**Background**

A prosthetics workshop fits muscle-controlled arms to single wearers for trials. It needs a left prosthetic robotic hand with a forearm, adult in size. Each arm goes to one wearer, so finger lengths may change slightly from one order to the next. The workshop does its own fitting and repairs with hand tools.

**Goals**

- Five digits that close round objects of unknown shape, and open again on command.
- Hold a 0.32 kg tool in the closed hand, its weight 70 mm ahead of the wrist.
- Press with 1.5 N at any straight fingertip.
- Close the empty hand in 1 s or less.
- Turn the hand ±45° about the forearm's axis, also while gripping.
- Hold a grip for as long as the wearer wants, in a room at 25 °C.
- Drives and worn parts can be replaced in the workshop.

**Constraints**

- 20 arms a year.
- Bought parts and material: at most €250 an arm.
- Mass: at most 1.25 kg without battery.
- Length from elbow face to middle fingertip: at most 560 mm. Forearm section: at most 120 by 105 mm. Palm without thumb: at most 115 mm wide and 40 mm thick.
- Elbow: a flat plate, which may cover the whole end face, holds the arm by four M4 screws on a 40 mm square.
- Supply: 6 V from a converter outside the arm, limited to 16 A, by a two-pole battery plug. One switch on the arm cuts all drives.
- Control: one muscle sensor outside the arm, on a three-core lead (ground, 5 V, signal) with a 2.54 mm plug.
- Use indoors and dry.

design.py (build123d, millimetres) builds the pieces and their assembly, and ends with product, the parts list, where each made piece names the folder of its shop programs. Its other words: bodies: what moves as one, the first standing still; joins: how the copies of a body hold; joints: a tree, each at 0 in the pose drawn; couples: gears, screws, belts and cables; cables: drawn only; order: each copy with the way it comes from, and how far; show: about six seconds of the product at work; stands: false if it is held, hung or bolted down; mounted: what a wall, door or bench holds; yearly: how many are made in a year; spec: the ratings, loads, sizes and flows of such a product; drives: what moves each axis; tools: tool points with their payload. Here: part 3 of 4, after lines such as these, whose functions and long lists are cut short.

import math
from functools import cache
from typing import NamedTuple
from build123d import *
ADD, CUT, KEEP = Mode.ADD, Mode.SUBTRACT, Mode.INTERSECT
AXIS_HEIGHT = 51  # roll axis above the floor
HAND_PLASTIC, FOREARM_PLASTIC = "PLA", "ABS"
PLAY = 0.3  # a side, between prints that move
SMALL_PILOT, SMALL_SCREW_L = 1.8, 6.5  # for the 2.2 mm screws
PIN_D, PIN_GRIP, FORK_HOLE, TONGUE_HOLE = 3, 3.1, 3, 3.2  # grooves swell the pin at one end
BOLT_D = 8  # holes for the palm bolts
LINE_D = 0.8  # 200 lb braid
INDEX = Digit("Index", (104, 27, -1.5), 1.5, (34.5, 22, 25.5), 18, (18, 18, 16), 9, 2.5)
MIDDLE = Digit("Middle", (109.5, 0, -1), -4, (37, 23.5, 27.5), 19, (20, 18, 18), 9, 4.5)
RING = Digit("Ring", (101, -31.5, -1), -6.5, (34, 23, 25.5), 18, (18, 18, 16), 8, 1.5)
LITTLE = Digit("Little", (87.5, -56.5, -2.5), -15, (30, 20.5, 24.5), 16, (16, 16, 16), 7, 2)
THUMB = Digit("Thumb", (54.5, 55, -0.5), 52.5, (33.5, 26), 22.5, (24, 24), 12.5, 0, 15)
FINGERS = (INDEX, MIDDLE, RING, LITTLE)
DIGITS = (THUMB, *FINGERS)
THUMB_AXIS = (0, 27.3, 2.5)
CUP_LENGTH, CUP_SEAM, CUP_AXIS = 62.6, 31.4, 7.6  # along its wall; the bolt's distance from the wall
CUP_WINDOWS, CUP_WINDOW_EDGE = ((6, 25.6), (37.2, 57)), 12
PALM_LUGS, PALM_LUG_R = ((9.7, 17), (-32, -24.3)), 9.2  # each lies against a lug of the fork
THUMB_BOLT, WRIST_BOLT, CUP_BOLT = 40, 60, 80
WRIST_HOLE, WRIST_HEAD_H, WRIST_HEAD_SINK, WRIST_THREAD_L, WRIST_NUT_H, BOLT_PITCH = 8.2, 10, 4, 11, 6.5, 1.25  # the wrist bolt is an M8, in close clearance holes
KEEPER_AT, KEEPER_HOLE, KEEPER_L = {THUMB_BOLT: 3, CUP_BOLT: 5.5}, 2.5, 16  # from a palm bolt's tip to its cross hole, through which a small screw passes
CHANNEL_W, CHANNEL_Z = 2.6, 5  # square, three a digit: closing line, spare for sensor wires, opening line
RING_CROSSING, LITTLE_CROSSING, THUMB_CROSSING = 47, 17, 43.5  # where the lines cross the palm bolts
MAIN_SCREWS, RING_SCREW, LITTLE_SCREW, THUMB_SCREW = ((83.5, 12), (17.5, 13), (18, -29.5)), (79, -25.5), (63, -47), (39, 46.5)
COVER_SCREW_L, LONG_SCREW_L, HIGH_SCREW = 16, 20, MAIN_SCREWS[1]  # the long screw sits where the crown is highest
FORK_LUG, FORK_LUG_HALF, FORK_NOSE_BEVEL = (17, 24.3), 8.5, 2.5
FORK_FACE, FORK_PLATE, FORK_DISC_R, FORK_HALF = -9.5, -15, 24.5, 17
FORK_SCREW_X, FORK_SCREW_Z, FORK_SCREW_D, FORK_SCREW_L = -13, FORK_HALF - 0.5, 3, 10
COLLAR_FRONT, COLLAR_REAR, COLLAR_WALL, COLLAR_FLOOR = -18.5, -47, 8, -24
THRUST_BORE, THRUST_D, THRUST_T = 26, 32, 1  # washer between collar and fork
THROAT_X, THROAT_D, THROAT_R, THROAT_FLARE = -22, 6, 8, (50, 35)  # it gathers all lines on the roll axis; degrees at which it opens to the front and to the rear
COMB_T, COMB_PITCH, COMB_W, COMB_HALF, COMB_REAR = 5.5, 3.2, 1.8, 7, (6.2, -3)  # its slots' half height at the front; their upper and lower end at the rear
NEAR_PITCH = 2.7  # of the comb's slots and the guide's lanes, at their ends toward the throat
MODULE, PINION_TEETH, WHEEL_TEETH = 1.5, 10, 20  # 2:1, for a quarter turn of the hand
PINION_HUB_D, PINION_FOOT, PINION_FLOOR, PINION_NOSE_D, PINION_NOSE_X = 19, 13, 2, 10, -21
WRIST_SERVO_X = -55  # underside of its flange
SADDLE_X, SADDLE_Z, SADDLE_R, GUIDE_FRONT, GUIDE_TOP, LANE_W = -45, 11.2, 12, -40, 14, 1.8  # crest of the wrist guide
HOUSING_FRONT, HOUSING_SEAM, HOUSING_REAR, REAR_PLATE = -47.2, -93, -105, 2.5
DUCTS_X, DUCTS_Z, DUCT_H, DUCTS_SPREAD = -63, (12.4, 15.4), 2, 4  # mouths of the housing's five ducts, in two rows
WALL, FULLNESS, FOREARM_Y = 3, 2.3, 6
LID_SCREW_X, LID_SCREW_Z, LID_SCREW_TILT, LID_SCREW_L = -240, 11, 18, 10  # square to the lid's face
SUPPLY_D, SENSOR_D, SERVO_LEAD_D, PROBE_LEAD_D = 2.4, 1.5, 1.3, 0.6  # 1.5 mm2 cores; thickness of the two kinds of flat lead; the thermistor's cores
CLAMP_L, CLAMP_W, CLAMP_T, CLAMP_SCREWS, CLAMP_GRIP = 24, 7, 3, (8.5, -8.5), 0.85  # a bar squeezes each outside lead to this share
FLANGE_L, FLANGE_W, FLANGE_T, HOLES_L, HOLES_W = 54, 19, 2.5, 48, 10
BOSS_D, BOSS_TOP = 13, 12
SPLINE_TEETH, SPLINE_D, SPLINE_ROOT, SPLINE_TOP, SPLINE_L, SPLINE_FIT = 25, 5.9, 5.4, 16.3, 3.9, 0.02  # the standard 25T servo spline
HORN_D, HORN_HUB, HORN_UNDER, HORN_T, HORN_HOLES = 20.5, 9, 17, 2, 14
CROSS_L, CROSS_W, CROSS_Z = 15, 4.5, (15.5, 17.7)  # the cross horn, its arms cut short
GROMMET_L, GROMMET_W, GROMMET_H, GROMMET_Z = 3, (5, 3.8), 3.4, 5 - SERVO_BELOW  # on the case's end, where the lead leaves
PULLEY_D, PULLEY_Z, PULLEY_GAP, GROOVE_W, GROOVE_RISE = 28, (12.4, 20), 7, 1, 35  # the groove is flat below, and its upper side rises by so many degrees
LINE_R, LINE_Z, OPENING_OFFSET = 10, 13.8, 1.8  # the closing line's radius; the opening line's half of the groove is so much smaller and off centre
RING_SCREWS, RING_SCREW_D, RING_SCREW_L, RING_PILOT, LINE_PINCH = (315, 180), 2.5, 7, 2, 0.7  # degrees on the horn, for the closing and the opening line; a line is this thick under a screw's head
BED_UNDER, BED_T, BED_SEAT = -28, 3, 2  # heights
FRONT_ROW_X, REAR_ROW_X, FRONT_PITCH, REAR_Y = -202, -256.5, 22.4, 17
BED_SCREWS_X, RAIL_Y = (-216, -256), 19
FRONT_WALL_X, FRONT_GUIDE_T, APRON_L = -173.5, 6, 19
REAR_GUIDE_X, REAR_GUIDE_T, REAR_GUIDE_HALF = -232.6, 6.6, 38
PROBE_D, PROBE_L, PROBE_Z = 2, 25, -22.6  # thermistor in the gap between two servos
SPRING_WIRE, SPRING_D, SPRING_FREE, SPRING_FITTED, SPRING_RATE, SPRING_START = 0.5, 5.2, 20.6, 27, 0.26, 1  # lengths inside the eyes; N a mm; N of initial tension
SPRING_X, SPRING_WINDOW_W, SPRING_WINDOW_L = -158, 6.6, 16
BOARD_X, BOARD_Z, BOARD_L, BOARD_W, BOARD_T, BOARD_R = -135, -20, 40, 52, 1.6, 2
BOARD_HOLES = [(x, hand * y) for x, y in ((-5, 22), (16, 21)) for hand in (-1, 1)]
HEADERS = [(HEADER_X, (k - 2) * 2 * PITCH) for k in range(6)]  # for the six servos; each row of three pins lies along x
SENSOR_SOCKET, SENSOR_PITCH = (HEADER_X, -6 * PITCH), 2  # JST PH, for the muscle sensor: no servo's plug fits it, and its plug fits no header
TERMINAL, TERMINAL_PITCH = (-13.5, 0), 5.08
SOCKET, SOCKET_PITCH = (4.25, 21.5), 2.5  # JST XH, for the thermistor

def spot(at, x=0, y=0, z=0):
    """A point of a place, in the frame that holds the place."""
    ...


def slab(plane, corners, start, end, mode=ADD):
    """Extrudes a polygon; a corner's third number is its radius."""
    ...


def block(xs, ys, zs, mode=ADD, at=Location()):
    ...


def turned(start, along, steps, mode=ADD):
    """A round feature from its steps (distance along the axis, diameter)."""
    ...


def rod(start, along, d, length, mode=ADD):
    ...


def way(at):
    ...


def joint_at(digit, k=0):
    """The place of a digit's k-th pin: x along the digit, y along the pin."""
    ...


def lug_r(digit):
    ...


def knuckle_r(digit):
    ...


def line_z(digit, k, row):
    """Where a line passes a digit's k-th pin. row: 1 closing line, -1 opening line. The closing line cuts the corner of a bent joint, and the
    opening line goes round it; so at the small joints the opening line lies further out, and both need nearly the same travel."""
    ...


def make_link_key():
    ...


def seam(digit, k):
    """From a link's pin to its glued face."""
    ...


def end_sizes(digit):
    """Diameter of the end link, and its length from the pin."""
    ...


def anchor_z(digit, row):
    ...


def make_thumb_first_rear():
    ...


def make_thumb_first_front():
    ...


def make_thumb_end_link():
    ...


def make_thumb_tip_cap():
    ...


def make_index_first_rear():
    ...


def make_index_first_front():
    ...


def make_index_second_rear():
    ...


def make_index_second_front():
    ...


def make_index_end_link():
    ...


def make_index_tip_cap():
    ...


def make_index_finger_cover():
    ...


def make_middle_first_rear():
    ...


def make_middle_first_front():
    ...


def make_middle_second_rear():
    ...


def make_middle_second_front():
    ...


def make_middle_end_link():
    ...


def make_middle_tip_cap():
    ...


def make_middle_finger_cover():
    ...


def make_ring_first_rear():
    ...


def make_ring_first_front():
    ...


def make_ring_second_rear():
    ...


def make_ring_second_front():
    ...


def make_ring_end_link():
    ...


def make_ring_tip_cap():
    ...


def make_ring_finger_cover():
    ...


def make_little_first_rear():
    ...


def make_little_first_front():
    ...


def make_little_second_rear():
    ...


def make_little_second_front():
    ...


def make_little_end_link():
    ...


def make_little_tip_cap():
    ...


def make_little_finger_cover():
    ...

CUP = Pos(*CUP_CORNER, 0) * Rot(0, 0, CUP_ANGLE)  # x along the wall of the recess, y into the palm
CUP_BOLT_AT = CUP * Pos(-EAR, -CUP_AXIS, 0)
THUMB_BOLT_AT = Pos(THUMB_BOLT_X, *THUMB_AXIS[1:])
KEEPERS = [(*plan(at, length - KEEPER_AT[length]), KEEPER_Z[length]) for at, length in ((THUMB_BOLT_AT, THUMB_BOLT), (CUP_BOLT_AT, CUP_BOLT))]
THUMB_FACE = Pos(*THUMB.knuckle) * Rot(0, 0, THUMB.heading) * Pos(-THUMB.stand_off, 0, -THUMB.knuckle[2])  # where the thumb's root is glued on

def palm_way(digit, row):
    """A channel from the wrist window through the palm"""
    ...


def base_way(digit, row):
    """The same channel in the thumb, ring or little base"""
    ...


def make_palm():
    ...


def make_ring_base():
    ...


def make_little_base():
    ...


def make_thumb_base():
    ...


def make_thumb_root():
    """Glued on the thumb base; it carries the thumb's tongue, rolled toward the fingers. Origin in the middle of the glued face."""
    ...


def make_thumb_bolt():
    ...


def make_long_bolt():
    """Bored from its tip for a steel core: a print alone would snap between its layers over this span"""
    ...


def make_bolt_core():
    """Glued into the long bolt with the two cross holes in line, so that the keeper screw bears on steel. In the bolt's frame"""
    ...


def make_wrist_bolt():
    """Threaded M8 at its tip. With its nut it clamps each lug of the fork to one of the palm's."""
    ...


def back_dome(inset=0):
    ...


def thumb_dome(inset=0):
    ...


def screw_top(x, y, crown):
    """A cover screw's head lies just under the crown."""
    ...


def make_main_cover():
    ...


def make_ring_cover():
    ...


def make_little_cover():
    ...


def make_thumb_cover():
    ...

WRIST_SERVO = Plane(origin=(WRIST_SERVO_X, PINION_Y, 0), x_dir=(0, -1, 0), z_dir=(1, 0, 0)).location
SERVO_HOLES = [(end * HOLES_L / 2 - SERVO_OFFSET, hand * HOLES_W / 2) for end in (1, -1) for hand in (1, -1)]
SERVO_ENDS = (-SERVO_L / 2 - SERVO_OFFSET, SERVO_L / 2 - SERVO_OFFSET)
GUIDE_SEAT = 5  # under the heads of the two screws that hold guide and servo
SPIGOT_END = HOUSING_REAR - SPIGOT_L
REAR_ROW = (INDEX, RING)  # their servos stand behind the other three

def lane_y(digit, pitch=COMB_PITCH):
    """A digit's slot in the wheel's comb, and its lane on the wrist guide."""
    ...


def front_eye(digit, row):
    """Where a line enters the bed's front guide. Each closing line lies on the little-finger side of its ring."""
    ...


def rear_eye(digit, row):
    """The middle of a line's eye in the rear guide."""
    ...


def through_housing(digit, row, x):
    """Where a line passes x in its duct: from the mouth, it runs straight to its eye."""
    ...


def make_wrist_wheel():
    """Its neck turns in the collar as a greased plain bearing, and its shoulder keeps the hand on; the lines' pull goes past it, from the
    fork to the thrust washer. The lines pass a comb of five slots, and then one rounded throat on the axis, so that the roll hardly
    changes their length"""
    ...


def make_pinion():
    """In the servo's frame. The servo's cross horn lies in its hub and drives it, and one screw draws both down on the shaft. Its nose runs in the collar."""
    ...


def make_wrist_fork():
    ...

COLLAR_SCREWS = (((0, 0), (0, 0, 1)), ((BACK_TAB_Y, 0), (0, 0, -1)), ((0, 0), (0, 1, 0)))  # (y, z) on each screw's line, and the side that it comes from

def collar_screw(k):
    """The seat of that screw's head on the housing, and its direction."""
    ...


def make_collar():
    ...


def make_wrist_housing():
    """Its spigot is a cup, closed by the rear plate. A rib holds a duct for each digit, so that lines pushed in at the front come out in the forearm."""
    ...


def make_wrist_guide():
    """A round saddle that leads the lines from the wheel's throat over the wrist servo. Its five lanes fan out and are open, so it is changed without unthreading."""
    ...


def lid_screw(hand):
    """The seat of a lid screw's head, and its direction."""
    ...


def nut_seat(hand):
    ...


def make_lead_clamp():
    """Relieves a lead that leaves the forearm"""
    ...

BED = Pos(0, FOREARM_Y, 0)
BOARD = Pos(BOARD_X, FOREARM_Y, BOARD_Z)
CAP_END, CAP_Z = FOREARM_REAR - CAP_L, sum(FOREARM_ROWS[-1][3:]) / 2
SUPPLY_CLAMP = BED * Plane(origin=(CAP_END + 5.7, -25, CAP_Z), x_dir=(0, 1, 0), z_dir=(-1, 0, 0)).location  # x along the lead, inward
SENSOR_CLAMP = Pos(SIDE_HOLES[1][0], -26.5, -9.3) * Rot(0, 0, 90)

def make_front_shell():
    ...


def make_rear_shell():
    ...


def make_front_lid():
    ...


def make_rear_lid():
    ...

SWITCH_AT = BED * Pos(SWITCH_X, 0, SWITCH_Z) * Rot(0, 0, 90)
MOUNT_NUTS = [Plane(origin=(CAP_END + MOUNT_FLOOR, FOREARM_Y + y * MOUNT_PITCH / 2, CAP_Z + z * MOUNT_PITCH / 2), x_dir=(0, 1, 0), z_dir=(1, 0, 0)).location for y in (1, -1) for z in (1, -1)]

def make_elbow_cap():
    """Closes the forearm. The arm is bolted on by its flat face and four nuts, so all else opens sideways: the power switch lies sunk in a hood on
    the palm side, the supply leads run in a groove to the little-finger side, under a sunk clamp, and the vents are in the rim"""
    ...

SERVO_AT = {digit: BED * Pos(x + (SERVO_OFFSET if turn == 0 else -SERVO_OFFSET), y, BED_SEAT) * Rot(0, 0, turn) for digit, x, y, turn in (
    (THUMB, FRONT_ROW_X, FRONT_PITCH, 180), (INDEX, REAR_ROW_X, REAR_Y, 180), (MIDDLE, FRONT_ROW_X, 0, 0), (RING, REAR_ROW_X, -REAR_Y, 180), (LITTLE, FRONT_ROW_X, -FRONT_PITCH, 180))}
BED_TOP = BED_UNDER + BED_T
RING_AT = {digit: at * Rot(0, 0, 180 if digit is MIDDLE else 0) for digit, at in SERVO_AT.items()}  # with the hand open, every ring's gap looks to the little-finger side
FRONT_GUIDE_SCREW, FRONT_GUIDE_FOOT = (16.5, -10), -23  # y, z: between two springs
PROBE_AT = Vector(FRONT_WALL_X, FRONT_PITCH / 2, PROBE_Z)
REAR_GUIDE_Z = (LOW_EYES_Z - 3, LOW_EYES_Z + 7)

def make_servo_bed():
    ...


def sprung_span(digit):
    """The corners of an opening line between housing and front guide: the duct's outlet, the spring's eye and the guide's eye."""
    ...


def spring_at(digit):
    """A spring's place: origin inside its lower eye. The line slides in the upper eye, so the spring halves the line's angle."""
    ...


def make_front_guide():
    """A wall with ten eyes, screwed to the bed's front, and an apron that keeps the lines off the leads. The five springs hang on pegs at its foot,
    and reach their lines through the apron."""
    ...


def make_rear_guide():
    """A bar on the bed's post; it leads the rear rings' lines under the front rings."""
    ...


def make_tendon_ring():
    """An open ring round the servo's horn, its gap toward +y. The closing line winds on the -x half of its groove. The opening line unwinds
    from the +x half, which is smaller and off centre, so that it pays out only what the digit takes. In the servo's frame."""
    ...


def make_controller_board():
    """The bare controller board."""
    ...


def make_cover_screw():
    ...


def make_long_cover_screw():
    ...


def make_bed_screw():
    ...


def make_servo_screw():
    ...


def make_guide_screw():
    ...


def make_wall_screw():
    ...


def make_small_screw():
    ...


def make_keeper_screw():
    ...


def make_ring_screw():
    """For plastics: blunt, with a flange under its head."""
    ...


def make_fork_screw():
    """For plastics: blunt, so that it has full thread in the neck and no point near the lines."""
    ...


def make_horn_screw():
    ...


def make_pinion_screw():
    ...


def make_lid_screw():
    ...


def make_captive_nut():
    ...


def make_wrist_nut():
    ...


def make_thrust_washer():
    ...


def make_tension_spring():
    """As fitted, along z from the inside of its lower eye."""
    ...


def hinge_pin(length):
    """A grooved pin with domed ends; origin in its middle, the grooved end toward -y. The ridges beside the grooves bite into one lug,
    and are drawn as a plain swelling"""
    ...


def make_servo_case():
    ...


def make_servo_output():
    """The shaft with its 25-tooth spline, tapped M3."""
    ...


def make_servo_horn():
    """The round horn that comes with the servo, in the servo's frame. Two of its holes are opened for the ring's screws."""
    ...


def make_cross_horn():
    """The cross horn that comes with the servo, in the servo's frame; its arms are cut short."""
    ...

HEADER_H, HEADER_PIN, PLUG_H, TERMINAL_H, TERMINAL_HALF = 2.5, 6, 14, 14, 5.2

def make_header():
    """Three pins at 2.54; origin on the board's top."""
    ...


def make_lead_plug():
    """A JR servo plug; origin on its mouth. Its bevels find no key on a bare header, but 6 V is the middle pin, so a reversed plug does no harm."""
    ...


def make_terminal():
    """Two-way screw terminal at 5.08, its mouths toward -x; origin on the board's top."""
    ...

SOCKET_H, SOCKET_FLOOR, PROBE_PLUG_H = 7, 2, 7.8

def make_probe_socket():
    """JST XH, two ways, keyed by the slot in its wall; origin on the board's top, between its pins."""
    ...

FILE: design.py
def make_probe_plug():
    """JST XH, two ways; origin on its mouth."""
    with BuildPart() as plug:
        block((-2.85, 2.85), (-2.5, 1.5), (0, PROBE_PLUG_H))
        block((-1.5, 1.5), (0, 2.2), (0, PROBE_PLUG_H))
        with GridLocations(SOCKET_PITCH, 0, 2, 1):
            Box(0.6, 0.6, PROBE_PLUG_H, align=(Align.CENTER, Align.CENTER, Align.MIN), mode=CUT)  # sprung contacts
    return plug.part


PH_H, PH_FLOOR, PH_PIN, PH_PLUG_H = 6, 1.2, 4, 6.8  # JST PH: the socket's height and floor, its pins above that floor, and the plug's height


def make_sensor_socket():
    """JST PH, three ways, keyed by the slot in its wall; origin on the board's top, at its middle pin."""
    with BuildPart() as socket:
        block((-3.95, 3.95), (-2.8, 1.7), (0, PH_H))
        block((-3.45, 3.45), (-2.3, 1.2), (PH_FLOOR, PH_H), CUT)
        block((-1.5, 1.5), (0, 2), (PH_FLOOR, PH_H), CUT)
        with Locations((0, 0, -3.4)), GridLocations(SENSOR_PITCH, 0, 3, 1):
            Box(0.5, 0.5, 3.4 + PH_FLOOR + PH_PIN, align=(Align.CENTER, Align.CENTER, Align.MIN))
    return socket.part


def make_sensor_board_plug():
    """JST PH, three ways, for cores to 1.5 across, with a key rib and a rim to pull it by; origin on its mouth."""
    with BuildPart() as plug:
        block((-3.35, 3.35), (-2.2, 1.1), (0, PH_PLUG_H))
        block((-1.4, 1.4), (0, 1.7), (0, PH_PLUG_H))
        block((-3.9, 3.9), (-2.8, 1.7), (PH_PLUG_H - 1, PH_PLUG_H))
        with GridLocations(SENSOR_PITCH, 0, 3, 1):
            Box(0.46, 0.46, PH_PLUG_H, align=(Align.CENTER, Align.CENTER, Align.MIN), mode=CUT)  # sprung contacts
            with Locations((0, 0, PH_PIN)):
                Box(1.6, 1.6, PH_PLUG_H, align=(Align.CENTER, Align.CENTER, Align.MIN), mode=CUT)
    return plug.part


def make_heat_probe():
    """A thermistor in a steel sleeve; origin where its lead leaves, tip toward -z."""
    with BuildPart() as probe:
        rod((0, 0, 0), (0, 0, -1), PROBE_D, PROBE_L)
        fillet(probe.edges().sort_by()[0], 0.8)
    return probe.part


FUSE_W, FUSE_T, FUSE_H, BLADE_L, BLADE_W, BLADE_T, BLADE_PITCH = 10.9, 3.8, 8.8, 7.5, 2.8, 0.8, 8.1  # mini blade fuse, ISO 8820-3
HOLDER_L, HOLDER_W, HOLDER_T, HOLDER_SEAT, HOLDER_LEADS = 24, 16, 9, 4, -3


def make_fuse():
    """Origin between the roots of its blades, which point toward -y."""
    with BuildPart() as fuse:
        block((-FUSE_W / 2, FUSE_W / 2), (0, FUSE_H), (-FUSE_T / 2, FUSE_T / 2))
        with Locations((0, -BLADE_L / 2)), GridLocations(BLADE_PITCH, 0, 2, 1):
            Box(BLADE_W, BLADE_L, BLADE_T)
    return fuse.part


def make_fuse_holder():
    """In the plus lead, which enters at both ends along x; origin in its middle. The fuse is drawn out toward +y."""
    with BuildPart() as holder:
        Box(HOLDER_L, HOLDER_W, HOLDER_T)
        fillet(holder.edges(), 2)
        for hand in (1, -1):
            turned((0, HOLDER_LEADS, 0), (hand, 0, 0), ((HOLDER_L / 2 - 1, 5), (HOLDER_L / 2 + 5, 4)))
        block((-FUSE_W / 2 - 0.1, FUSE_W / 2 + 0.1), (HOLDER_SEAT, HOLDER_W), (-FUSE_T / 2 - 0.1, FUSE_T / 2 + 0.1), CUT)
        with Locations((0, HOLDER_SEAT - BLADE_L / 2)), GridLocations(BLADE_PITCH, 0, 2, 1):
            Box(BLADE_W + 0.1, BLADE_L + 1, BLADE_T - 0.04, mode=CUT)  # sprung contacts
    return holder.part


def make_switch():
    """Origin on the panel's face; a sprung arm at each end snaps behind a panel of 2 mm."""
    with BuildPart() as switch:
        block((-10.5, 10.5), (-7.5, 7.5), (0, 2))
        block((-9.5, 9.5), (-6.35, 6.35), (-11, 0))
        slab(Plane.XZ, ((-8.3, 2), (8.3, 2), (8.3, 5.1), (0, 3.1), (-8.3, 3.1)), -5, 5)
        for hand in (1, -1):
            block((hand * 3.1, hand * 3.9), (-2.4, 2.4), (-17.1, -11))
            block((hand * 8, hand * 10), (-2.6, 2.6), (-10, 0), CUT)
            slab(Plane.XZ, [(hand * x, z) for x, z in ((8.8, -10), (9.5, -10), (9.5, -5), (10.1, -2.1), (9.5, -2.1), (9.5, -0.6), (8.8, -0.6))], -2, 2)
    return switch.part


def make_supply_plug():
    """Two-pole battery plug; origin in the middle of its cable end, on its underside."""
    with BuildPart() as plug:
        block((0, 14), (-7, 7), (0, 9))
        block((14, 27), (-6, 6), (1, 8))
        slab(Plane.XZ, ((8, 9), (12, 9), (12, 9.5), (24, 9.5), (24, 11), (8, 11.5)), -2.5, 2.5)
        for hand in (1, -1):
            rod((27, hand * 3, 4.5), (-1, 0, 0), 4, 11, CUT)
    return plug.part


# ================================================================ places
TURN = Rot(0, 0, 90)
ARM = Pos(0, 0, AXIS_HEIGHT) * TURN


def driven_in(head, inward):
    """The place of a screw or bolt: it bears at head and points inward."""
    return ARM * Plane(origin=head, z_dir=-Vector(inward)).location


def axle_at(at):
    """The place of a palm bolt, with its cross hole upright."""
    return ARM * Plane(origin=at.position, x_dir=(0, 0, 1), z_dir=-way(at)).location


def pin_at(digit, k):
    """Pins go in from the little-finger side, but the index knuckle's, which is free only toward the thumb."""
    return joint_at(digit, k) * Rot(0, 0, 180 if (digit, k) == (INDEX, 0) else 0)


DOWN = (0, 0, -1)
SERVOS, RINGS = [*(SERVO_AT[digit] for digit in DIGITS), WRIST_SERVO], [RING_AT[digit] for digit in DIGITS]
LINKS = [(digit, k) for digit in DIGITS for k in range(len(digit.links))]
PINS = {length: [(digit, k) for digit, k in LINKS if digit.pins[k] == length] for length in (16, 18, 20, 24)}
COVER_SCREWS = [*((*at, back_dome) for at in (*MAIN_SCREWS, RING_SCREW, LITTLE_SCREW) if at != HIGH_SCREW), (*THUMB_SCREW, thumb_dome)]
CLAMPS = (SUPPLY_CLAMP, SENSOR_CLAMP)
SUPPLY_PLUG = TURN * Pos(-280, -170, 0) * Rot(0, 0, 290)
FUSE_HOLDER = TURN * Pos(-310, -120, HOLDER_T / 2) * Rot(0, 0, 95)  # x toward the arm
SENSOR_PLUG = TURN * Pos(-215, -105, 1.3) * Rot(0, 0, 125) * Rot(90, 0, 0) * Pos(0, 0, -PLUG_H)

if __name__ == "__main__":
    servo_case, servo_output, servo_horn, tendon_ring = make_servo_case(), make_servo_output(), make_servo_horn(), make_tendon_ring()
    servo_screw, small_screw, horn_screw, guide_screw = make_servo_screw(), make_small_screw(), make_horn_screw(), make_guide_screw()
    cover_screw, bed_screw, lid_screw_, captive_nut = make_cover_screw(), make_bed_screw(), make_lid_screw(), make_captive_nut()
    ring_screw, keeper_screw, lead_clamp, spring = make_ring_screw(), make_keeper_screw(), make_lead_clamp(), make_tension_spring()
    header, lead_plug, link_key, pin = make_header(), make_lead_plug(), make_link_key(), {length: hinge_pin(length) for length in PINS}
    assembly = Compound(children=[
        ARM * make_rear_shell(),  # Rear shell-1
        ARM * make_front_shell(),  # Front shell-1
        ARM * make_rear_lid(),  # Rear lid-1
        ARM * make_front_lid(),  # Front lid-1
        *[driven_in(*lid_screw(hand)) * lid_screw_ for hand in (1, -1)],  # Lid screw
        *[ARM * nut_seat(hand) * captive_nut for hand in (1, -1)],  # Captive nut
        ARM * make_elbow_cap(),  # Elbow cap-1
        *[ARM * seat * captive_nut for seat in MOUNT_NUTS],  # Mounting nut
        ARM * SWITCH_AT * make_switch(),  # Power switch-1
        *[ARM * at * lead_clamp for at in CLAMPS],  # Lead clamp
        *[ARM * at * Pos(0, y, CLAMP_T) * servo_screw for at in CLAMPS for y in CLAMP_SCREWS],  # Clamp screw
        SUPPLY_PLUG * make_supply_plug(),  # Supply plug-1
        FUSE_HOLDER * make_fuse_holder(),  # Fuse holder-1
        FUSE_HOLDER * Pos(0, HOLDER_SEAT) * make_fuse(),  # Fuse-1
        SENSOR_PLUG * lead_plug,  # Sensor plug-1
        ARM * BED * make_servo_bed(),  # Servo bed-1
        *[driven_in((x, FOREARM_Y, BED_TOP - 0.2), DOWN) * bed_screw for x in BED_SCREWS_X],  # Bed screw
        ARM * BED * make_front_guide(),  # Front guide-1
        driven_in(spot(BED, FRONT_WALL_X + FRONT_GUIDE_T, *FRONT_GUIDE_SCREW), (-1, 0, 0)) * make_wall_screw(),  # Front guide screw-1
        *[ARM * spring_at(digit) * spring for digit in DIGITS],  # Tension spring
        driven_in(spot(BED, *PROBE_AT), (-1, 0, 0)) * make_heat_probe(),  # Heat probe-1
        ARM * BED * make_rear_guide(),  # Rear guide-1
        driven_in((REAR_GUIDE_X, FOREARM_Y, REAR_GUIDE_Z[1]), DOWN) * guide_screw,  # Guide screw-1
        *[ARM * at * servo_case for at in SERVOS],  # Servo
        *[ARM * at * servo_output for at in (*RINGS, WRIST_SERVO)],  # Servo output
        *[ARM * at * Pos(x, y, FLANGE_T) * servo_screw for at in SERVOS for x, y in SERVO_HOLES][:-2],  # Servo screw
        *[ARM * at * servo_horn for at in RINGS],  # Servo horn
        *[ARM * at * tendon_ring for at in RINGS],  # Tendon ring
        *[ARM * at * Rot(0, 0, turn) * Pos(HORN_HOLES / 2, 0, HORN_UNDER + HORN_T + LINE_PINCH) * ring_screw for at in RINGS for turn in RING_SCREWS],  # Ring screw
        *[ARM * at * Pos(0, 0, SPLINE_TOP + 2) * horn_screw for at in RINGS],  # Horn screw
        ARM * BOARD * make_controller_board(),  # Controller board-1
        *[ARM * BOARD * Pos(x, y, BOARD_T) * small_screw for x, y in BOARD_HOLES],  # Board screw
        ARM * BOARD * Pos(*TERMINAL, BOARD_T) * make_terminal(),  # Terminal-1
        *[ARM * BOARD * Pos(x, y, BOARD_T) * header for x, y in HEADERS],  # Header
        *[ARM * BOARD * Pos(x, y, BOARD_T + HEADER_H) * lead_plug for x, y in HEADERS],  # Lead plug
        ARM * BOARD * Pos(*SENSOR_SOCKET, BOARD_T) * make_sensor_socket(),  # Sensor socket-1
        ARM * BOARD * Pos(*SENSOR_SOCKET, BOARD_T + PH_FLOOR) * make_sensor_board_plug(),  # Sensor board plug-1
        ARM * BOARD * Pos(*SOCKET, BOARD_T) * make_probe_socket(),  # Probe socket-1
        ARM * BOARD * Pos(*SOCKET, BOARD_T + SOCKET_FLOOR) * make_probe_plug(),  # Probe plug-1
        ARM * make_wrist_housing(),  # Wrist housing-1
        ARM * make_wrist_guide(),  # Wrist guide-1
        *[ARM * WRIST_SERVO * Pos(x, y, FLANGE_T + GUIDE_SEAT) * guide_screw for x, y in SERVO_HOLES[2:]],  # Guide screw
        ARM * WRIST_SERVO * make_cross_horn(),  # Cross horn-1
        ARM * WRIST_SERVO * make_pinion(),  # Pinion-1
        ARM * WRIST_SERVO * Pos(0, 0, CROSS_Z[1] + PINION_FLOOR) * make_pinion_screw(),  # Pinion screw-1
        ARM * make_collar(),  # Collar-1
        *[driven_in(*collar_screw(k)) * servo_screw for k in range(len(COLLAR_SCREWS))],  # Collar screw
        ARM * make_wrist_wheel(),  # Wrist wheel-1
        driven_in((COLLAR_FRONT, 0, 0), (-1, 0, 0)) * make_thrust_washer(),  # Thrust washer-1
        ARM * make_wrist_fork(),  # Wrist fork-1
        driven_in((FORK_SCREW_X, 0, FORK_SCREW_Z), DOWN) * make_fork_screw(),  # Fork screw-1
        driven_in((0, FORK_LUG[1] - WRIST_HEAD_SINK, 0), (0, -1, 0)) * make_wrist_bolt(),  # Wrist bolt-1
        driven_in((0, PALM_LUGS[1][0], 0), (0, 1, 0)) * make_wrist_nut(),  # Wrist nut-1
        ARM * make_palm(),  # Palm-1
        ARM * make_ring_base(),  # Ring base-1
        ARM * make_little_base(),  # Little base-1
        axle_at(CUP_BOLT_AT) * make_long_bolt(),  # Long bolt-1
        axle_at(CUP_BOLT_AT) * make_bolt_core(),  # Bolt core-1
        ARM * make_thumb_base(),  # Thumb base-1
        axle_at(THUMB_BOLT_AT) * make_thumb_bolt(),  # Thumb bolt-1
        *[driven_in(head, (0, 0, 1)) * keeper_screw for head in KEEPERS],  # Keeper screw
        ARM * THUMB_FACE * make_thumb_root(),  # Thumb root-1
        ARM * make_main_cover(),  # Main cover-1
        ARM * make_ring_cover(),  # Ring cover-1
        ARM * make_little_cover(),  # Little cover-1
        ARM * make_thumb_cover(),  # Thumb cover-1
        *[driven_in((x, y, screw_top(x, y, crown)), (0, 0, 1)) * cover_screw for x, y, crown in COVER_SCREWS],  # Cover screw
        driven_in((*HIGH_SCREW, screw_top(*HIGH_SCREW, back_dome)), (0, 0, 1)) * make_long_cover_screw(),  # Long cover screw-1
        ARM * joint_at(THUMB, 0) * make_thumb_first_rear(),  # Thumb first rear-1
        ARM * joint_at(THUMB, 0) * make_thumb_first_front(),  # Thumb first front-1
        ARM * joint_at(THUMB, 1) * make_thumb_end_link(),  # Thumb end link-1
        ARM * joint_at(THUMB, 1) * make_thumb_tip_cap(),  # Thumb tip cap-1
        ARM * joint_at(INDEX, 0) * make_index_first_rear(),  # Index first rear-1
        ARM * joint_at(INDEX, 0) * make_index_first_front(),  # Index first front-1
        ARM * joint_at(INDEX, 1) * make_index_second_rear(),  # Index second rear-1
        ARM * joint_at(INDEX, 1) * make_index_second_front(),  # Index second front-1
        ARM * joint_at(INDEX, 2) * make_index_end_link(),  # Index end link-1
        ARM * joint_at(INDEX, 2) * make_index_tip_cap(),  # Index tip cap-1
        ARM * joint_at(INDEX, 0) * make_index_finger_cover(),  # Index finger cover-1
        ARM * joint_at(MIDDLE, 0) * make_middle_first_rear(),  # Middle first rear-1
        ARM * joint_at(MIDDLE, 0) * make_middle_first_front(),  # Middle first front-1
        ARM * joint_at(MIDDLE, 1) * make_middle_second_rear(),  # Middle second rear-1
        ARM * joint_at(MIDDLE, 1) * make_middle_second_front(),  # Middle second front-1
        ARM * joint_at(MIDDLE, 2) * make_middle_end_link(),  # Middle end link-1
        ARM * joint_at(MIDDLE, 2) * make_middle_tip_cap(),  # Middle tip cap-1
        ARM * joint_at(MIDDLE, 0) * make_middle_finger_cover(),  # Middle finger cover-1
        ARM * joint_at(RING, 0) * make_ring_first_rear(),  # Ring first rear-1
        ARM * joint_at(RING, 0) * make_ring_first_front(),  # Ring first front-1
        ARM * joint_at(RING, 1) * make_ring_second_rear(),  # Ring second rear-1
        ARM * joint_at(RING, 1) * make_ring_second_front(),  # Ring second front-1
        ARM * joint_at(RING, 2) * make_ring_end_link(),  # Ring end link-1
        ARM * joint_at(RING, 2) * make_ring_tip_cap(),  # Ring tip cap-1
        ARM * joint_at(RING, 0) * make_ring_finger_cover(),  # Ring finger cover-1
        ARM * joint_at(LITTLE, 0) * make_little_first_rear(),  # Little first rear-1
        ARM * joint_at(LITTLE, 0) * make_little_first_front(),  # Little first front-1
        ARM * joint_at(LITTLE, 1) * make_little_second_rear(),  # Little second rear-1
        ARM * joint_at(LITTLE, 1) * make_little_second_front(),  # Little second front-1
        ARM * joint_at(LITTLE, 2) * make_little_end_link(),  # Little end link-1
        ARM * joint_at(LITTLE, 2) * make_little_tip_cap(),  # Little tip cap-1
        ARM * joint_at(LITTLE, 0) * make_little_finger_cover(),  # Little finger cover-1
        *[ARM * joint_at(digit, k) * Pos(seam(digit, k), 0, 0) * link_key for digit, k in LINKS],  # Link key
        *[ARM * pin_at(digit, k) * pin[16] for digit, k in PINS[16]],  # Hinge pin 16
        *[ARM * pin_at(digit, k) * pin[18] for digit, k in PINS[18]],  # Hinge pin 18
        *[ARM * pin_at(digit, k) * pin[20] for digit, k in PINS[20]],  # Hinge pin 20
        *[ARM * pin_at(digit, k) * pin[24] for digit, k in PINS[24]],  # Hinge pin 24
    ])


# ================================================================ the product
def copies(piece, numbers):
    return [f"{piece}-{n}" for n in numbers]


def world(point):
    return [round(v, 2) for v in spot(ARM, *point)]


def unit(direction):
    return [round(v, 4) for v in spot(TURN, *Vector(direction).normalized())]


def pin_name(digit, k):
    return f"Hinge pin {digit.pins[k]}-{PINS[digit.pins[k]].index((digit, k)) + 1}"


def key_name(digit, k):
    return f"Link key-{LINKS.index((digit, k)) + 1}"


def link_names(digit):
    """The bodies of a digit from its root out."""
    return [f"{digit.name.lower()} {link}" for link in (("first", "end") if digit is THUMB else ("first", "second", "end"))]


def link_copies(digit):
    """Rear and front piece of each link."""
    pairs = (("first rear", "first front"), ("second rear", "second front"), ("end link", "tip cap"))
    return [[f"{digit.name} {piece}-1" for piece in pair] for pair in (pairs[::2] if digit is THUMB else pairs)]


def joint_names(digit):
    return [f"{digit.name.lower()} {joint}" for joint in (("knuckle", "end joint") if digit is THUMB else ("knuckle", "middle joint", "end joint"))]


CARRIER = {THUMB: "thumb base", INDEX: "hand", MIDDLE: "hand", RING: "ring base", LITTLE: "little base"}
FINGER_RANGE, THUMB_RANGE, BASE_RANGE, WRIST_RANGE = (90, 90, 90), (80, 90), {THUMB: 60, RING: 25, LITTLE: 25}, 45
FIST = {THUMB: THUMB_RANGE, INDEX: (87,) * 3, MIDDLE: (87,) * 3, RING: (87,) * 3, LITTLE: (81,) * 3}  # closed evenly, the fingertips just reach the palm
STALL, RUNNING, SERVO_SPEED = 1.08, 0.4, 350  # MG996R on 6 V: N m, N m, degrees a second; its maker rates only the stall, so the running torque is an estimate
TIP_FORCE = 1.5  # N at a fingertip
LINE_FRICTION, PIN_FRICTION, MIDDLE_WRAP = 0.15, 0.3, 135  # braid on a print; steel in PLA; degrees of bends in each of the middle finger's taut lines
GEAR_RATIO, GEAR_EFFICIENCY = WHEEL_TEETH / PINION_TEETH, 0.9
BASE_HINGE = {THUMB: ((THUMB_CROSSING, *THUMB_AXIS[1:]), (1, 0, 0)), RING: (spot(CUP, RING_CROSSING, -CUP_AXIS), -way(CUP)), LITTLE: (spot(CUP, LITTLE_CROSSING, -CUP_AXIS), -way(CUP))}


def rounded(radius, *corners):
    """Points and directions along straight runs, bent to a radius at each corner; a slight corner gets a wider bend."""
    points = [Vector(corner) for corner in corners]
    stops = [(points[0], points[1] - points[0])]
    for before, corner, after in zip(points, points[1:], points[2:]):
        first, last = (corner - before).normalized(), (after - corner).normalized()
        half = math.radians(first.get_angle(last)) / 2
        reach = radius * max(math.tan(half), 0.3)
        middle = [(corner + (last - first).normalized() * reach * math.tan(half / 2), first + last)] if half > 0.35 else []
        stops += [(corner - first * reach, first), *middle, (corner + last * reach, last)]
    return [*stops, (points[-1], points[-1] - points[-2])]


def drawn_in(before, after, height, angle):
    """The closing line that one hinge gives up. It runs straight from a mouth before the pin to one after it, both at a height."""
    return before + after - (spot(Rot(0, 0, angle), after, height) - Vector(-before, height)).length


def servo_limit(digit):
    """The turn of a ring that closes its digit; the controller goes no further."""
    r, (knuckle_angle, *angles) = lug_r(digit), FIST[digit]
    high, low = line_z(digit, 0, 1), line_z(digit, 1, 1)
    length = drawn_in(r + 0.6 if digit is THUMB else digit.stand_off, knuckle_r(digit) + 0.5 + high / 8, high, knuckle_angle)
    length += sum(drawn_in(r + PLAY + 0.4 * low, 0.8 * r, low, angle) for angle in angles)
    length += drawn_in(CUP_AXIS, CUP_WINDOW_EDGE - CUP_AXIS, CHANNEL_Z, BASE_RANGE.get(digit, 0))
    return round(math.degrees(length / LINE_R))


def through_hand(digit, row):
    """A line's stops (body, point, direction) from its knot under the tip cap to the wrist window."""
    stops = []
    for k, body in reversed(list(enumerate(link_names(digit)))):
        at, last = joint_at(digit, k), k == len(digit.links) - 1
        front = spot(at, end_sizes(digit)[1] + 2, 0, anchor_z(digit, row)) if last else spot(at, digit.links[k] - lug_r(digit), 0, line_z(digit, k + 1, row))
        rear = spot(at, 0.8 * lug_r(digit) if k else knuckle_r(digit), 0, line_z(digit, k, row))
        stops += [(body, point, rear - front) for point in (front, rear)]
    stops.append((CARRIER[digit], spot(at, 1.5 - digit.stand_off if digit is not THUMB else -lug_r(digit), 0, line_z(digit, 0, row)), -way(at)))
    ways = [(CARRIER[digit], base_way(digit, row))] if digit in BASE_RANGE else []
    for body, path in (*ways, ("hand", palm_way(digit, row))):
        count = round(path.length / 9) + 1
        first = count - (body == CARRIER[digit] and digit is not THUMB)
        stops += [(body, path @ (k / count), -(path % (k / count))) for k in range(first, -1, -1)]
    return stops


def through_wrist(digit, row):
    """Past the cross bolt, through the wheel's comb and throat, over the saddle, and through the housing's duct, a spring's eye and the bed's eyes."""
    y, near, beside, eye_at = lane_y(digit), lane_y(digit, NEAR_PITCH), -row * LINE_D / 2, front_eye(digit, row)
    mouth, outlet = (through_housing(digit, row, x) for x in (DUCTS_X, SPIGOT_END))
    window = (palm_way(digit, row) @ 0).Y
    comb = [Vector(FORK_FACE, y, 3.5 if row > 0 else -2), Vector(FORK_FACE - COMB_T, near - 0.1 * y / COMB_PITCH, 3 if row > 0 else -0.6)]
    layer = THROAT_D / 2 - 0.1 - LINE_D * (0.5 if row > 0 else 1.5)  # the lines lie in two layers on the throat's palm side
    throat = spot(Rot(-math.degrees(y / COMB_PITCH * LINE_D / layer), 0, 0), THROAT_X, 0, layer)
    crest = Vector(GUIDE_FRONT, near + beside, SADDLE_Z - 0.4)
    lane_end = Vector(WRIST_SERVO_X + FLANGE_T, y + beside, (SADDLE_Z + LINE_D / 2 + mouth.Z) / 2)
    stops = [("hand", (0, (window + y) / 2, row * (BOLT_D / 2 + 0.5)), (-1, (y - window) / 14, 0)), *(("hand", point, comb[1] - comb[0]) for point in comb),
             ("frame", throat, (-1, 0, 0.1)), ("frame", crest, (-1, y / 60, 0.4)), ("frame", lane_end, (mouth.X - lane_end.X, y / 6, mouth.Z - lane_end.Z)),
             ("frame", mouth, outlet - mouth), ("frame", outlet, outlet - mouth)]
    middle = eye_at - Vector(FRONT_GUIDE_T / 2, 0, 0)
    if row < 0:
        _, corner, after = sprung_span(digit)
        stops += [("frame", *stop) for stop in rounded(3.5 * LINE_D, outlet, corner, after, middle)[1:-2]]
    return stops + [("frame", point, (-1, 0, 0)) for point in (middle, *([rear_eye(digit, row)] if digit in REAR_ROW else []))]

def round_ring(digit, row, last_eye):
    """Round the ring, up through its gap and a hole of the horn, and under the head of a ring screw. With the hand open, only the opening line lies in the groove."""
    at, pulley, radius = RING_AT[digit], f"{digit.name.lower()} pulley", 3.75 * LINE_D
    x, y, _ = spot(at.inverse(), *last_eye)
    touch = math.degrees(math.atan2(y, x) - row * math.acos(LINE_R / math.hypot(x, y)))
    stops = [("frame", spot(Rot(0, 0, touch), LINE_R, row * LINE_R, LINE_Z), spot(Rot(0, 0, touch), 0, -row))]
    if row < 0:
        centre = Pos(0, -OPENING_OFFSET, LINE_Z)
        stops += [(pulley, spot(centre * Rot(0, 0, turn), LINE_R - OPENING_OFFSET), spot(Rot(0, 0, turn), 0, 1)) for turn in (-90, -45, 0, 35)]
    edge = Vector(-PULLEY_GAP / 2 - 0.2, LINE_R - 0.6, LINE_Z) if row > 0 else Vector(PULLEY_GAP / 2 + 0.3, LINE_R - 4.4, LINE_Z)
    hole_x, hole_y, lying = -row * 0.3, HORN_HOLES / 2, HORN_UNDER + HORN_T + LINE_PINCH / 2
    screw = Pos(0, 0, lying) * Rot(0, 0, RING_SCREWS[row < 0])
    end, before = (spot(screw, HORN_HOLES / 2 + RING_SCREW_D / 2 + LINE_D / 2, row * ahead) for ahead in (-1, 4.5))
    loop = Vector(hole_x, hole_y - 0.3, lying + 3.5)
    stops += [(pulley, *stop) for stop in rounded(radius, edge, (hole_x, hole_y + 0.7, LINE_Z), loop, before, end)]
    return [(body, spot(at, *point), spot(at, *direction) - at.position) for body, point, direction in stops]


def tendon(digit, row):
    """A line from its knot under the tip cap to its screw on the ring. row: 1 closes the digit, -1 opens it."""
    stops = [*through_hand(digit, row), *through_wrist(digit, row)]
    stops += round_ring(digit, row, stops[-1][1])
    return {"d": LINE_D, "finish": "#5f7d62 plastic", "through": [[body, world(point), unit(direction)] for body, point, direction in stops]}


def lead(d, finish, points):
    """A lead that lies still in the forearm; its points' y counts from the forearm's middle."""
    return {"d": d, "finish": finish, "through": [["frame", world(spot(BED, *point)), unit(direction)] for point, direction in points]}


LOOP = 6.5  # a lead's bend over its plug
GROMMET_END = (SERVO_ENDS[1] + GROMMET_L, 0, GROMMET_Z)


def to_header(k):
    """The last stretch of a lead, down through the k-th plug to its header's pins."""
    x, y = BOARD_X + HEADERS[k][0], HEADERS[k][1]
    top = BOARD_Z + BOARD_T + HEADER_H + PLUG_H
    return [((x, y, top), DOWN), ((x, y, top - PLUG_H + HEADER_PIN), DOWN)], x, y, top


def servo_lead(digit, k):
    """From the grommet on the case's end, beside the bed and round the springs, to the k-th header."""
    end, x, y, top = to_header(k)
    sx, sy, sz = spot(BED.inverse() * SERVO_AT[digit], *GROMMET_END)
    hand, ahead = math.copysign(1, sy), (1, 0, 0)
    if digit is MIDDLE:
        run = [((sx, sy, sz), ahead), ((FRONT_WALL_X, 0, sz), ahead), ((FRONT_WALL_X + 12, 0, -10), (1, 0, 2)), ((x - 16, y * 0.8, top + 3.5), (1, 0.2, 0.5)), ((x - LOOP, y, top + LOOP), ahead)]
    else:
        z, straight = (-12, 4) if digit in REAR_ROW else (-16, 0.2)
        run = [((sx, sy, sz), (-1, 0, 0)), ((sx - straight, sy, sz), (-1, 0, 0)), ((sx - straight - 6.5, sy + hand * 6.8, sz + 1), (0, hand, 0.2)), ((sx + 2, hand * 36.5, z), ahead)]
        turn_in = SPRING_X + 2 * (digit is THUMB) if hand > 0 else FRONT_WALL_X + 9 + 2 * (digit is LITTLE)
        run += rounded(3.5 * SERVO_LEAD_D, (FRONT_ROW_X, hand * 36.5, z), (turn_in, hand * 36.5, z), (x - 16, y + hand * 12, top + 1.5), (x - 9, y + hand, top + LOOP), (x, y, top + LOOP), end[0][0])[:-2]
    return lead(SERVO_LEAD_D, "orange plastic", [*run, *end])


def probe_lead(hand):
    """One of the thermistor's two cores: under the middle finger's spring, up beside the board, and down into its plug."""
    x, y, top = spot(BED.inverse() * BOARD, SOCKET[0] + hand * SOCKET_PITCH / 2, SOCKET[1], BOARD_T + SOCKET_FLOOR + PROBE_PLUG_H)
    above, plug_x = Vector(0, 0, hand * 0.45), BOARD_X + SOCKET[0]
    run = (PROBE_AT, PROBE_AT + (9, 0, 0), (SPRING_X, 16, -13), (plug_x - 12, y - 5, top - 3), (plug_x - 7, y, top + 5), (x, y, top + 5))
    return lead(PROBE_LEAD_D, "black plastic", rounded(5 * PROBE_LEAD_D, *(above + corner for corner in run), (x, y, top)))


def wrist_lead(k):
    """From the grommet, along the groove in the housing's bulge and through the rear plate, to the k-th header."""
    end, x, y, top = to_header(k)
    sx, sy, sz = spot(BED.inverse() * WRIST_SERVO, *GROMMET_END)
    run = [((sx, sy, sz), (-1, -0.8, 0)), ((sx - 3.2, sy - 1.1, sz), (-1, 0, 0)), ((sx - 8, sy + 0.9, sz), (-1, 0.8, 0)), ((SPIGOT_END + REAR_PLATE, -17, 1), (-1, 0.6, 0.15))]
    return lead(SERVO_LEAD_D, "orange plastic", [*run, ((x + LOOP, y, top + LOOP), (-1, 0, 0)), *end])


def sensor_lead():
    """From the sensor's plug outside, through the side hole and under its clamp, and down through the keyed plug to its socket's pins."""
    x, y, pins = spot(BED.inverse() * BOARD, *SENSOR_SOCKET, BOARD_T + PH_FLOOR + PH_PIN)
    clamp_x, clamp_y, clamp_z = spot(BED.inverse() * SENSOR_CLAMP, 0, 0, -CLAMP_GRIP * SENSOR_D / 2)
    plug = BED.inverse() * ARM.inverse() * SENSOR_PLUG
    tip, out, rise, crest = spot(plug, 0, 0, PLUG_H), spot(plug, 0, 0, 1) - plug.position, clamp_y + 10.5, pins + 18.8
    inside = rounded(3.7 * SENSOR_D, (clamp_x, clamp_y - 13, clamp_z), (clamp_x, rise, clamp_z), (clamp_x - 5.3, rise, crest), (x, y, crest), (x, y, pins))
    return lead(SENSOR_D, "red plastic", [(tip, out), ((clamp_x - 12, -72, -27), (0.6, 1, 0.9)), *inside])


def supply_leads():
    """Plus runs from the plug through the fuse and the switch to the terminal, minus straight to the terminal; both pass under the bed."""
    plug, holder = (BED.inverse() * ARM.inverse() * at for at in (SUPPLY_PLUG, FUSE_HOLDER))
    radius, beside, neck = 3.6 * SUPPLY_D, SUPPLY_D / 2 + 0.1, HOLDER_L / 2 + 5
    (tab_x, _, tab_z), (groove_x, clamp_y, _) = spot(SWITCH_AT, 0, 0, -17), spot(BED.inverse() * SUPPLY_CLAMP, 0, 0, -CLAMP_GRIP * SUPPLY_D / 2)
    mouth_x, mouth_z = BOARD_X + TERMINAL[0] - TERMINAL_HALF, BOARD_Z + BOARD_T + 4
    from_plug = lambda hand: (spot(plug, 0, -hand * 3, 4.5), -way(plug))
    at_holder = lambda hand: (spot(holder, hand * neck, HOLDER_LEADS), way(holder))
    in_groove = lambda hand, *corners: rounded(radius, *((groove_x, clamp_y + along, CAP_Z + hand * beside) for along in (-22, 12)), *corners)
    to_terminal = lambda hand: [(-245, hand * 10, BED_UNDER - 3), (FRONT_WALL_X + 4, hand * 10, BED_UNDER - 3), *((mouth_x + along, hand * TERMINAL_PITCH / 2, mouth_z) for along in (-6, 4))]
    return [lead(SUPPLY_D, "red rubber", [from_plug(1), at_holder(-1)]),
            lead(SUPPLY_D, "red rubber", [at_holder(1), *in_groove(1, (tab_x, -3.5, CAP_Z + beside), (tab_x, -3.5, tab_z))]),
            lead(SUPPLY_D, "red rubber", rounded(radius, (tab_x, 3.5, tab_z), (tab_x, 3.5, CAP_Z), (-273, 3, CAP_Z), (-273, 3, BED_UNDER - 10), (-262, 12, BED_UNDER - 9), *to_terminal(1))),
            lead(SUPPLY_D, "black rubber", [from_plug(-1), *in_groove(-1, (groove_x + 7, -2.8, CAP_Z - 9), (-274, -2.8, BED_UNDER - 4), (-265, -10, BED_UNDER - 5), *to_terminal(-1))])]


WHITE = "#f1eee6 plastic"
FOREARM_PRINTS = ["Rear shell", "Front shell", "Rear lid", "Front lid", "Elbow cap", "Lead clamp", "Servo bed", "Front guide", "Rear guide", "Tendon ring", "Wrist housing", "Wrist guide"]
PRINTS = [*FOREARM_PRINTS, "Pinion", "Collar", "Wrist wheel", "Wrist fork", "Palm", "Ring base", "Little base", "Long bolt", "Thumb base", "Thumb bolt", "Thumb root",
          "Main cover", "Ring cover", "Little cover", "Thumb cover", "Link key",
          *(name[:-2] for digit in DIGITS for pair in link_copies(digit) for name in pair), *(f"{digit.name} finger cover" for digit in FINGERS)]
SERVO = "servo MG996R, metal gears, 180 degrees, 6 V 2.5 A stalled, 1.08 N m"


def printed(name, **more):
    return {"folder": name.lower().replace(" ", "_"), "material": FOREARM_PLASTIC if name in FOREARM_PRINTS else HAND_PLASTIC, "finish": WHITE, **more}


def thread(male, d, pitch, start, end):
    return [{"male": male, "d": d, "pitch": pitch, "from": [0, 0, start], "to": [0, 0, end]}]


pieces = {
    **{name: printed(name) for name in PRINTS},
    "Wrist bolt": printed("Wrist bolt", threads=thread(True, BOLT_D, BOLT_PITCH, -WRIST_BOLT, WRIST_THREAD_L - WRIST_BOLT)),
    "Wrist nut": {"bought": "white nylon hexagon nut DIN 934 M8", "finish": WHITE, "material": "PA6", "threads": thread(False, BOLT_D, BOLT_PITCH, 0, WRIST_NUT_H)},
    "Thrust washer": {"bought": f"PTFE washer {THRUST_BORE} x {THRUST_D} x {THRUST_T}", "finish": "white plastic", "material": "PTFE"},
    "Controller board": {"folder": "controller_board", "material": "FR4", "finish": "green plastic"},
    "Servo": {"bought": SERVO, "finish": "black plastic", "material": "ABS", "grams": 52},
    "Servo output": {"bought": SERVO, "finish": "brass", "material": "brass C360", "grams": 3, "threads": thread(False, 3, 0.5, SPLINE_TOP, SPLINE_TOP - 6)},
    "Servo horn": {"bought": "round servo horn, 25 tooth spline", "finish": "black plastic", "material": "PA6", "grams": 1},
    "Cross horn": {"bought": "cross servo horn, 25 tooth spline", "finish": "black plastic", "material": "PA6", "grams": 0.5},
    **{f"Hinge pin {length}": {"bought": f"grooved pin ISO 8745 {PIN_D}x{length}, domed ends", "finish": "stainless steel", "material": "stainless steel 303"} for length in PINS},
    "Cover screw": {"bought": f"WOOD 3x{COVER_SCREW_L}", "finish": "brass"},
    "Long cover screw": {"bought": f"WOOD 3x{LONG_SCREW_L}", "finish": "brass"},
    "Keeper screw": {"bought": f"TAPPING 2.2x{KEEPER_L}"},
    "Bolt core": {"folder": "bolt_core", "material": "steel C45", "finish": "steel"},
    "Tension spring": {"bought": f"extension spring {SPRING_WIRE} x {SPRING_D} x {SPRING_FREE}, closed eyes, {SPRING_RATE} N/mm, initial tension {SPRING_START} N", "finish": "zinc steel",
                       "material": "spring steel", "grams": 0.6},
    "Clamp screw": {"bought": "TAPPING 2.9x9.5"},
    "Bed screw": {"bought": "WOOD 3x12"},
    "Servo screw": {"bought": "TAPPING 2.9x9.5"},
    "Collar screw": {"bought": "TAPPING 2.9x9.5", "finish": "blackened steel"},
    "Fork screw": {"bought": f"thread-forming screw for plastics {FORK_SCREW_D} x {FORK_SCREW_L}, pan head, blunt", "finish": "blackened steel", "material": "cold-heading steel C10C",
                   "threads": thread(True, FORK_SCREW_D, -1.3, 0, -FORK_SCREW_L)},
    "Guide screw": {"bought": "TAPPING 2.9x16"},
    "Front guide screw": {"bought": "TAPPING 2.9x13"},
    "Ring screw": {"bought": f"thread-forming screw for plastics {RING_SCREW_D} x {RING_SCREW_L}, flange head, blunt", "finish": "zinc steel", "material": "cold-heading steel C10C",
                   "threads": thread(True, RING_SCREW_D, -1.1, 0, -RING_SCREW_L)},
    "Board screw": {"bought": f"TAPPING 2.2x{SMALL_SCREW_L}"},
    "Horn screw": {"bought": "ISO7045 M3x6", "finish": "blackened steel"},  # set with thread locker
    "Pinion screw": {"bought": "ISO7045 M3x8", "finish": "blackened steel"},
    "Lid screw": {"bought": f"ISO7380 M4x{LID_SCREW_L}"},
    "Captive nut": {"bought": "ISO4032 M4"},
    "Mounting nut": {"bought": "ISO4032 M4"},
    "Power switch": {"bought": "snap-in rocker switch 21 x 15, one pole, 16 A at 12 V DC", "finish": "black plastic", "material": "PA6", "grams": 4},
    "Fuse holder": {"bought": "in-line holder for a mini blade fuse, 20 A", "finish": "black plastic", "material": "PVC", "grams": 4},
    "Fuse": {"bought": "mini blade fuse 7.5 A 32 V, ISO 8820-3", "finish": "brown plastic", "material": "PA6", "grams": 0.5},
    "Heat probe": {"bought": f"NTC thermistor probe 10k B3950, steel sleeve {PROBE_D} x {PROBE_L}", "finish": "stainless steel", "material": "stainless steel 304", "grams": 0.4},
    "Probe socket": {"bought": "JST XH header, 2 way, 3 A", "finish": "white plastic", "material": "PA6", "grams": 0.3},
    "Probe plug": {"bought": "JST XH plug, 2 way, 3 A", "finish": "white plastic", "material": "PA6", "grams": 0.2},
    "Sensor socket": {"bought": "JST PH header, 3 way, 2 A", "finish": "white plastic", "material": "PA6", "grams": 0.2},
    "Sensor board plug": {"bought": "JST PH plug, 3 way, 2 A", "finish": "white plastic", "material": "PA6", "grams": 0.2},
    "Terminal": {"bought": "screw terminal, 2 way, 5.08 pitch, 16 A", "finish": "blue plastic", "material": "PA6", "grams": 2},
    "Header": {"bought": "pin header 1x3, 2.54 pitch, 3 A", "finish": "black plastic", "material": "PA6", "grams": 0.2},
    "Lead plug": {"bought": "JR servo plug, 3 way, 3 A", "finish": "black plastic", "material": "PA6", "grams": 0.5},
    "Sensor plug": {"bought": "JR servo plug, 3 way, for the muscle sensor", "finish": "black plastic", "material": "PA6", "grams": 0.5},
    "Supply plug": {"bought": "Tamiya battery plug, 2 pole, 15 A", "finish": "white plastic", "material": "PA6", "grams": 4},
}

bodies = {
    "frame": ["Rear shell-1"],
    "wrist pinion": ["Servo output-6", "Cross horn-1", "Pinion-1", "Pinion screw-1"],
    "hand": ["Palm-1", "Wrist wheel-1", "Wrist fork-1", "Fork screw-1", "Wrist bolt-1", "Wrist nut-1", "Long bolt-1", "Bolt core-1", "Thumb bolt-1", *copies("Keeper screw", (1, 2)),
             "Main cover-1", "Long cover screw-1", *copies("Cover screw", (1, 2))],
    "ring base": ["Ring base-1", "Ring cover-1", "Cover screw-3"],
    "little base": ["Little base-1", "Little cover-1", "Cover screw-4"],
    "thumb base": ["Thumb base-1", "Thumb root-1", "Thumb cover-1", "Cover screw-5"],
}
joins = [["Front shell-1", "Rear shell-1", "glue"], ["Front lid-1", "Rear lid-1", "glue"], ["Elbow cap-1", "Rear shell-1", "glue"], ["Wrist housing-1", "Front shell-1", "glue"],
         ["Power switch-1", "Elbow cap-1", "snap"], ["Terminal-1", "Controller board-1", "solder"], ["Thumb root-1", "Thumb base-1", "glue"],
         ["Bolt core-1", "Long bolt-1", "glue"], *([nut, "Rear shell-1", "glue"] for nut in copies("Captive nut", (1, 2))),
         *([nut, "Elbow cap-1", "glue"] for nut in copies("Mounting nut", range(1, 5))),
         *([f"Header-{k + 1}", "Controller board-1", "solder"] for k in range(len(HEADERS))),
         ["Probe socket-1", "Controller board-1", "solder"], ["Heat probe-1", "Servo bed-1", "glue"], *([spring, "Front guide-1", "linked"] for spring in copies("Tension spring", range(1, 6))),
         ["Sensor socket-1", "Controller board-1", "solder"], ["Sensor board plug-1", "Sensor socket-1", "press"],
         ["Probe plug-1", "Probe socket-1", "press"], ["Fuse-1", "Fuse holder-1", "press"],
         *([f"Lead plug-{k + 1}", f"Header-{k + 1}", "press"] for k in range(len(HEADERS)))]  # sprung contacts hold each plug and the fuse, and a hand pulls them off
joints = [{"name": "wrist", "type": "hinge", "on": "frame", "moves": "hand", "at": world(((COLLAR_FRONT + COLLAR_FLOOR) / 2, 0, 0)), "axis": unit((1, 0, 0)), "range": [-WRIST_RANGE, WRIST_RANGE]},
          {"name": "wrist servo", "type": "hinge", "on": "frame", "moves": "wrist pinion", "at": world(spot(WRIST_SERVO, 0, 0, BOSS_TOP - 3)), "axis": unit((1, 0, 0))}]
couples = [{"follows": "wrist servo", "drive": "wrist", "ratio": -GEAR_RATIO, "between": ["Pinion-1", "Wrist wheel-1"]}]
# With five lines at the running torque (40 N each), the hand presses on the thrust washer with 175 N, and on the neck's side with 75 N:
# 0.35 N m of friction. The lines' own pull against the roll adds 0.1 N m, and their slip in the throat 0.05: 0.5 of the 0.72 N m that the wrist gives.
drives = [{"joint": "wrist", "by": ["Servo-6", "Servo output-6"], "rated": round(RUNNING * GEAR_RATIO * GEAR_EFFICIENCY, 2), "peak": round(STALL * GEAR_RATIO * GEAR_EFFICIENCY, 2), "speed": SERVO_SPEED / GEAR_RATIO}]
digit_steps = []
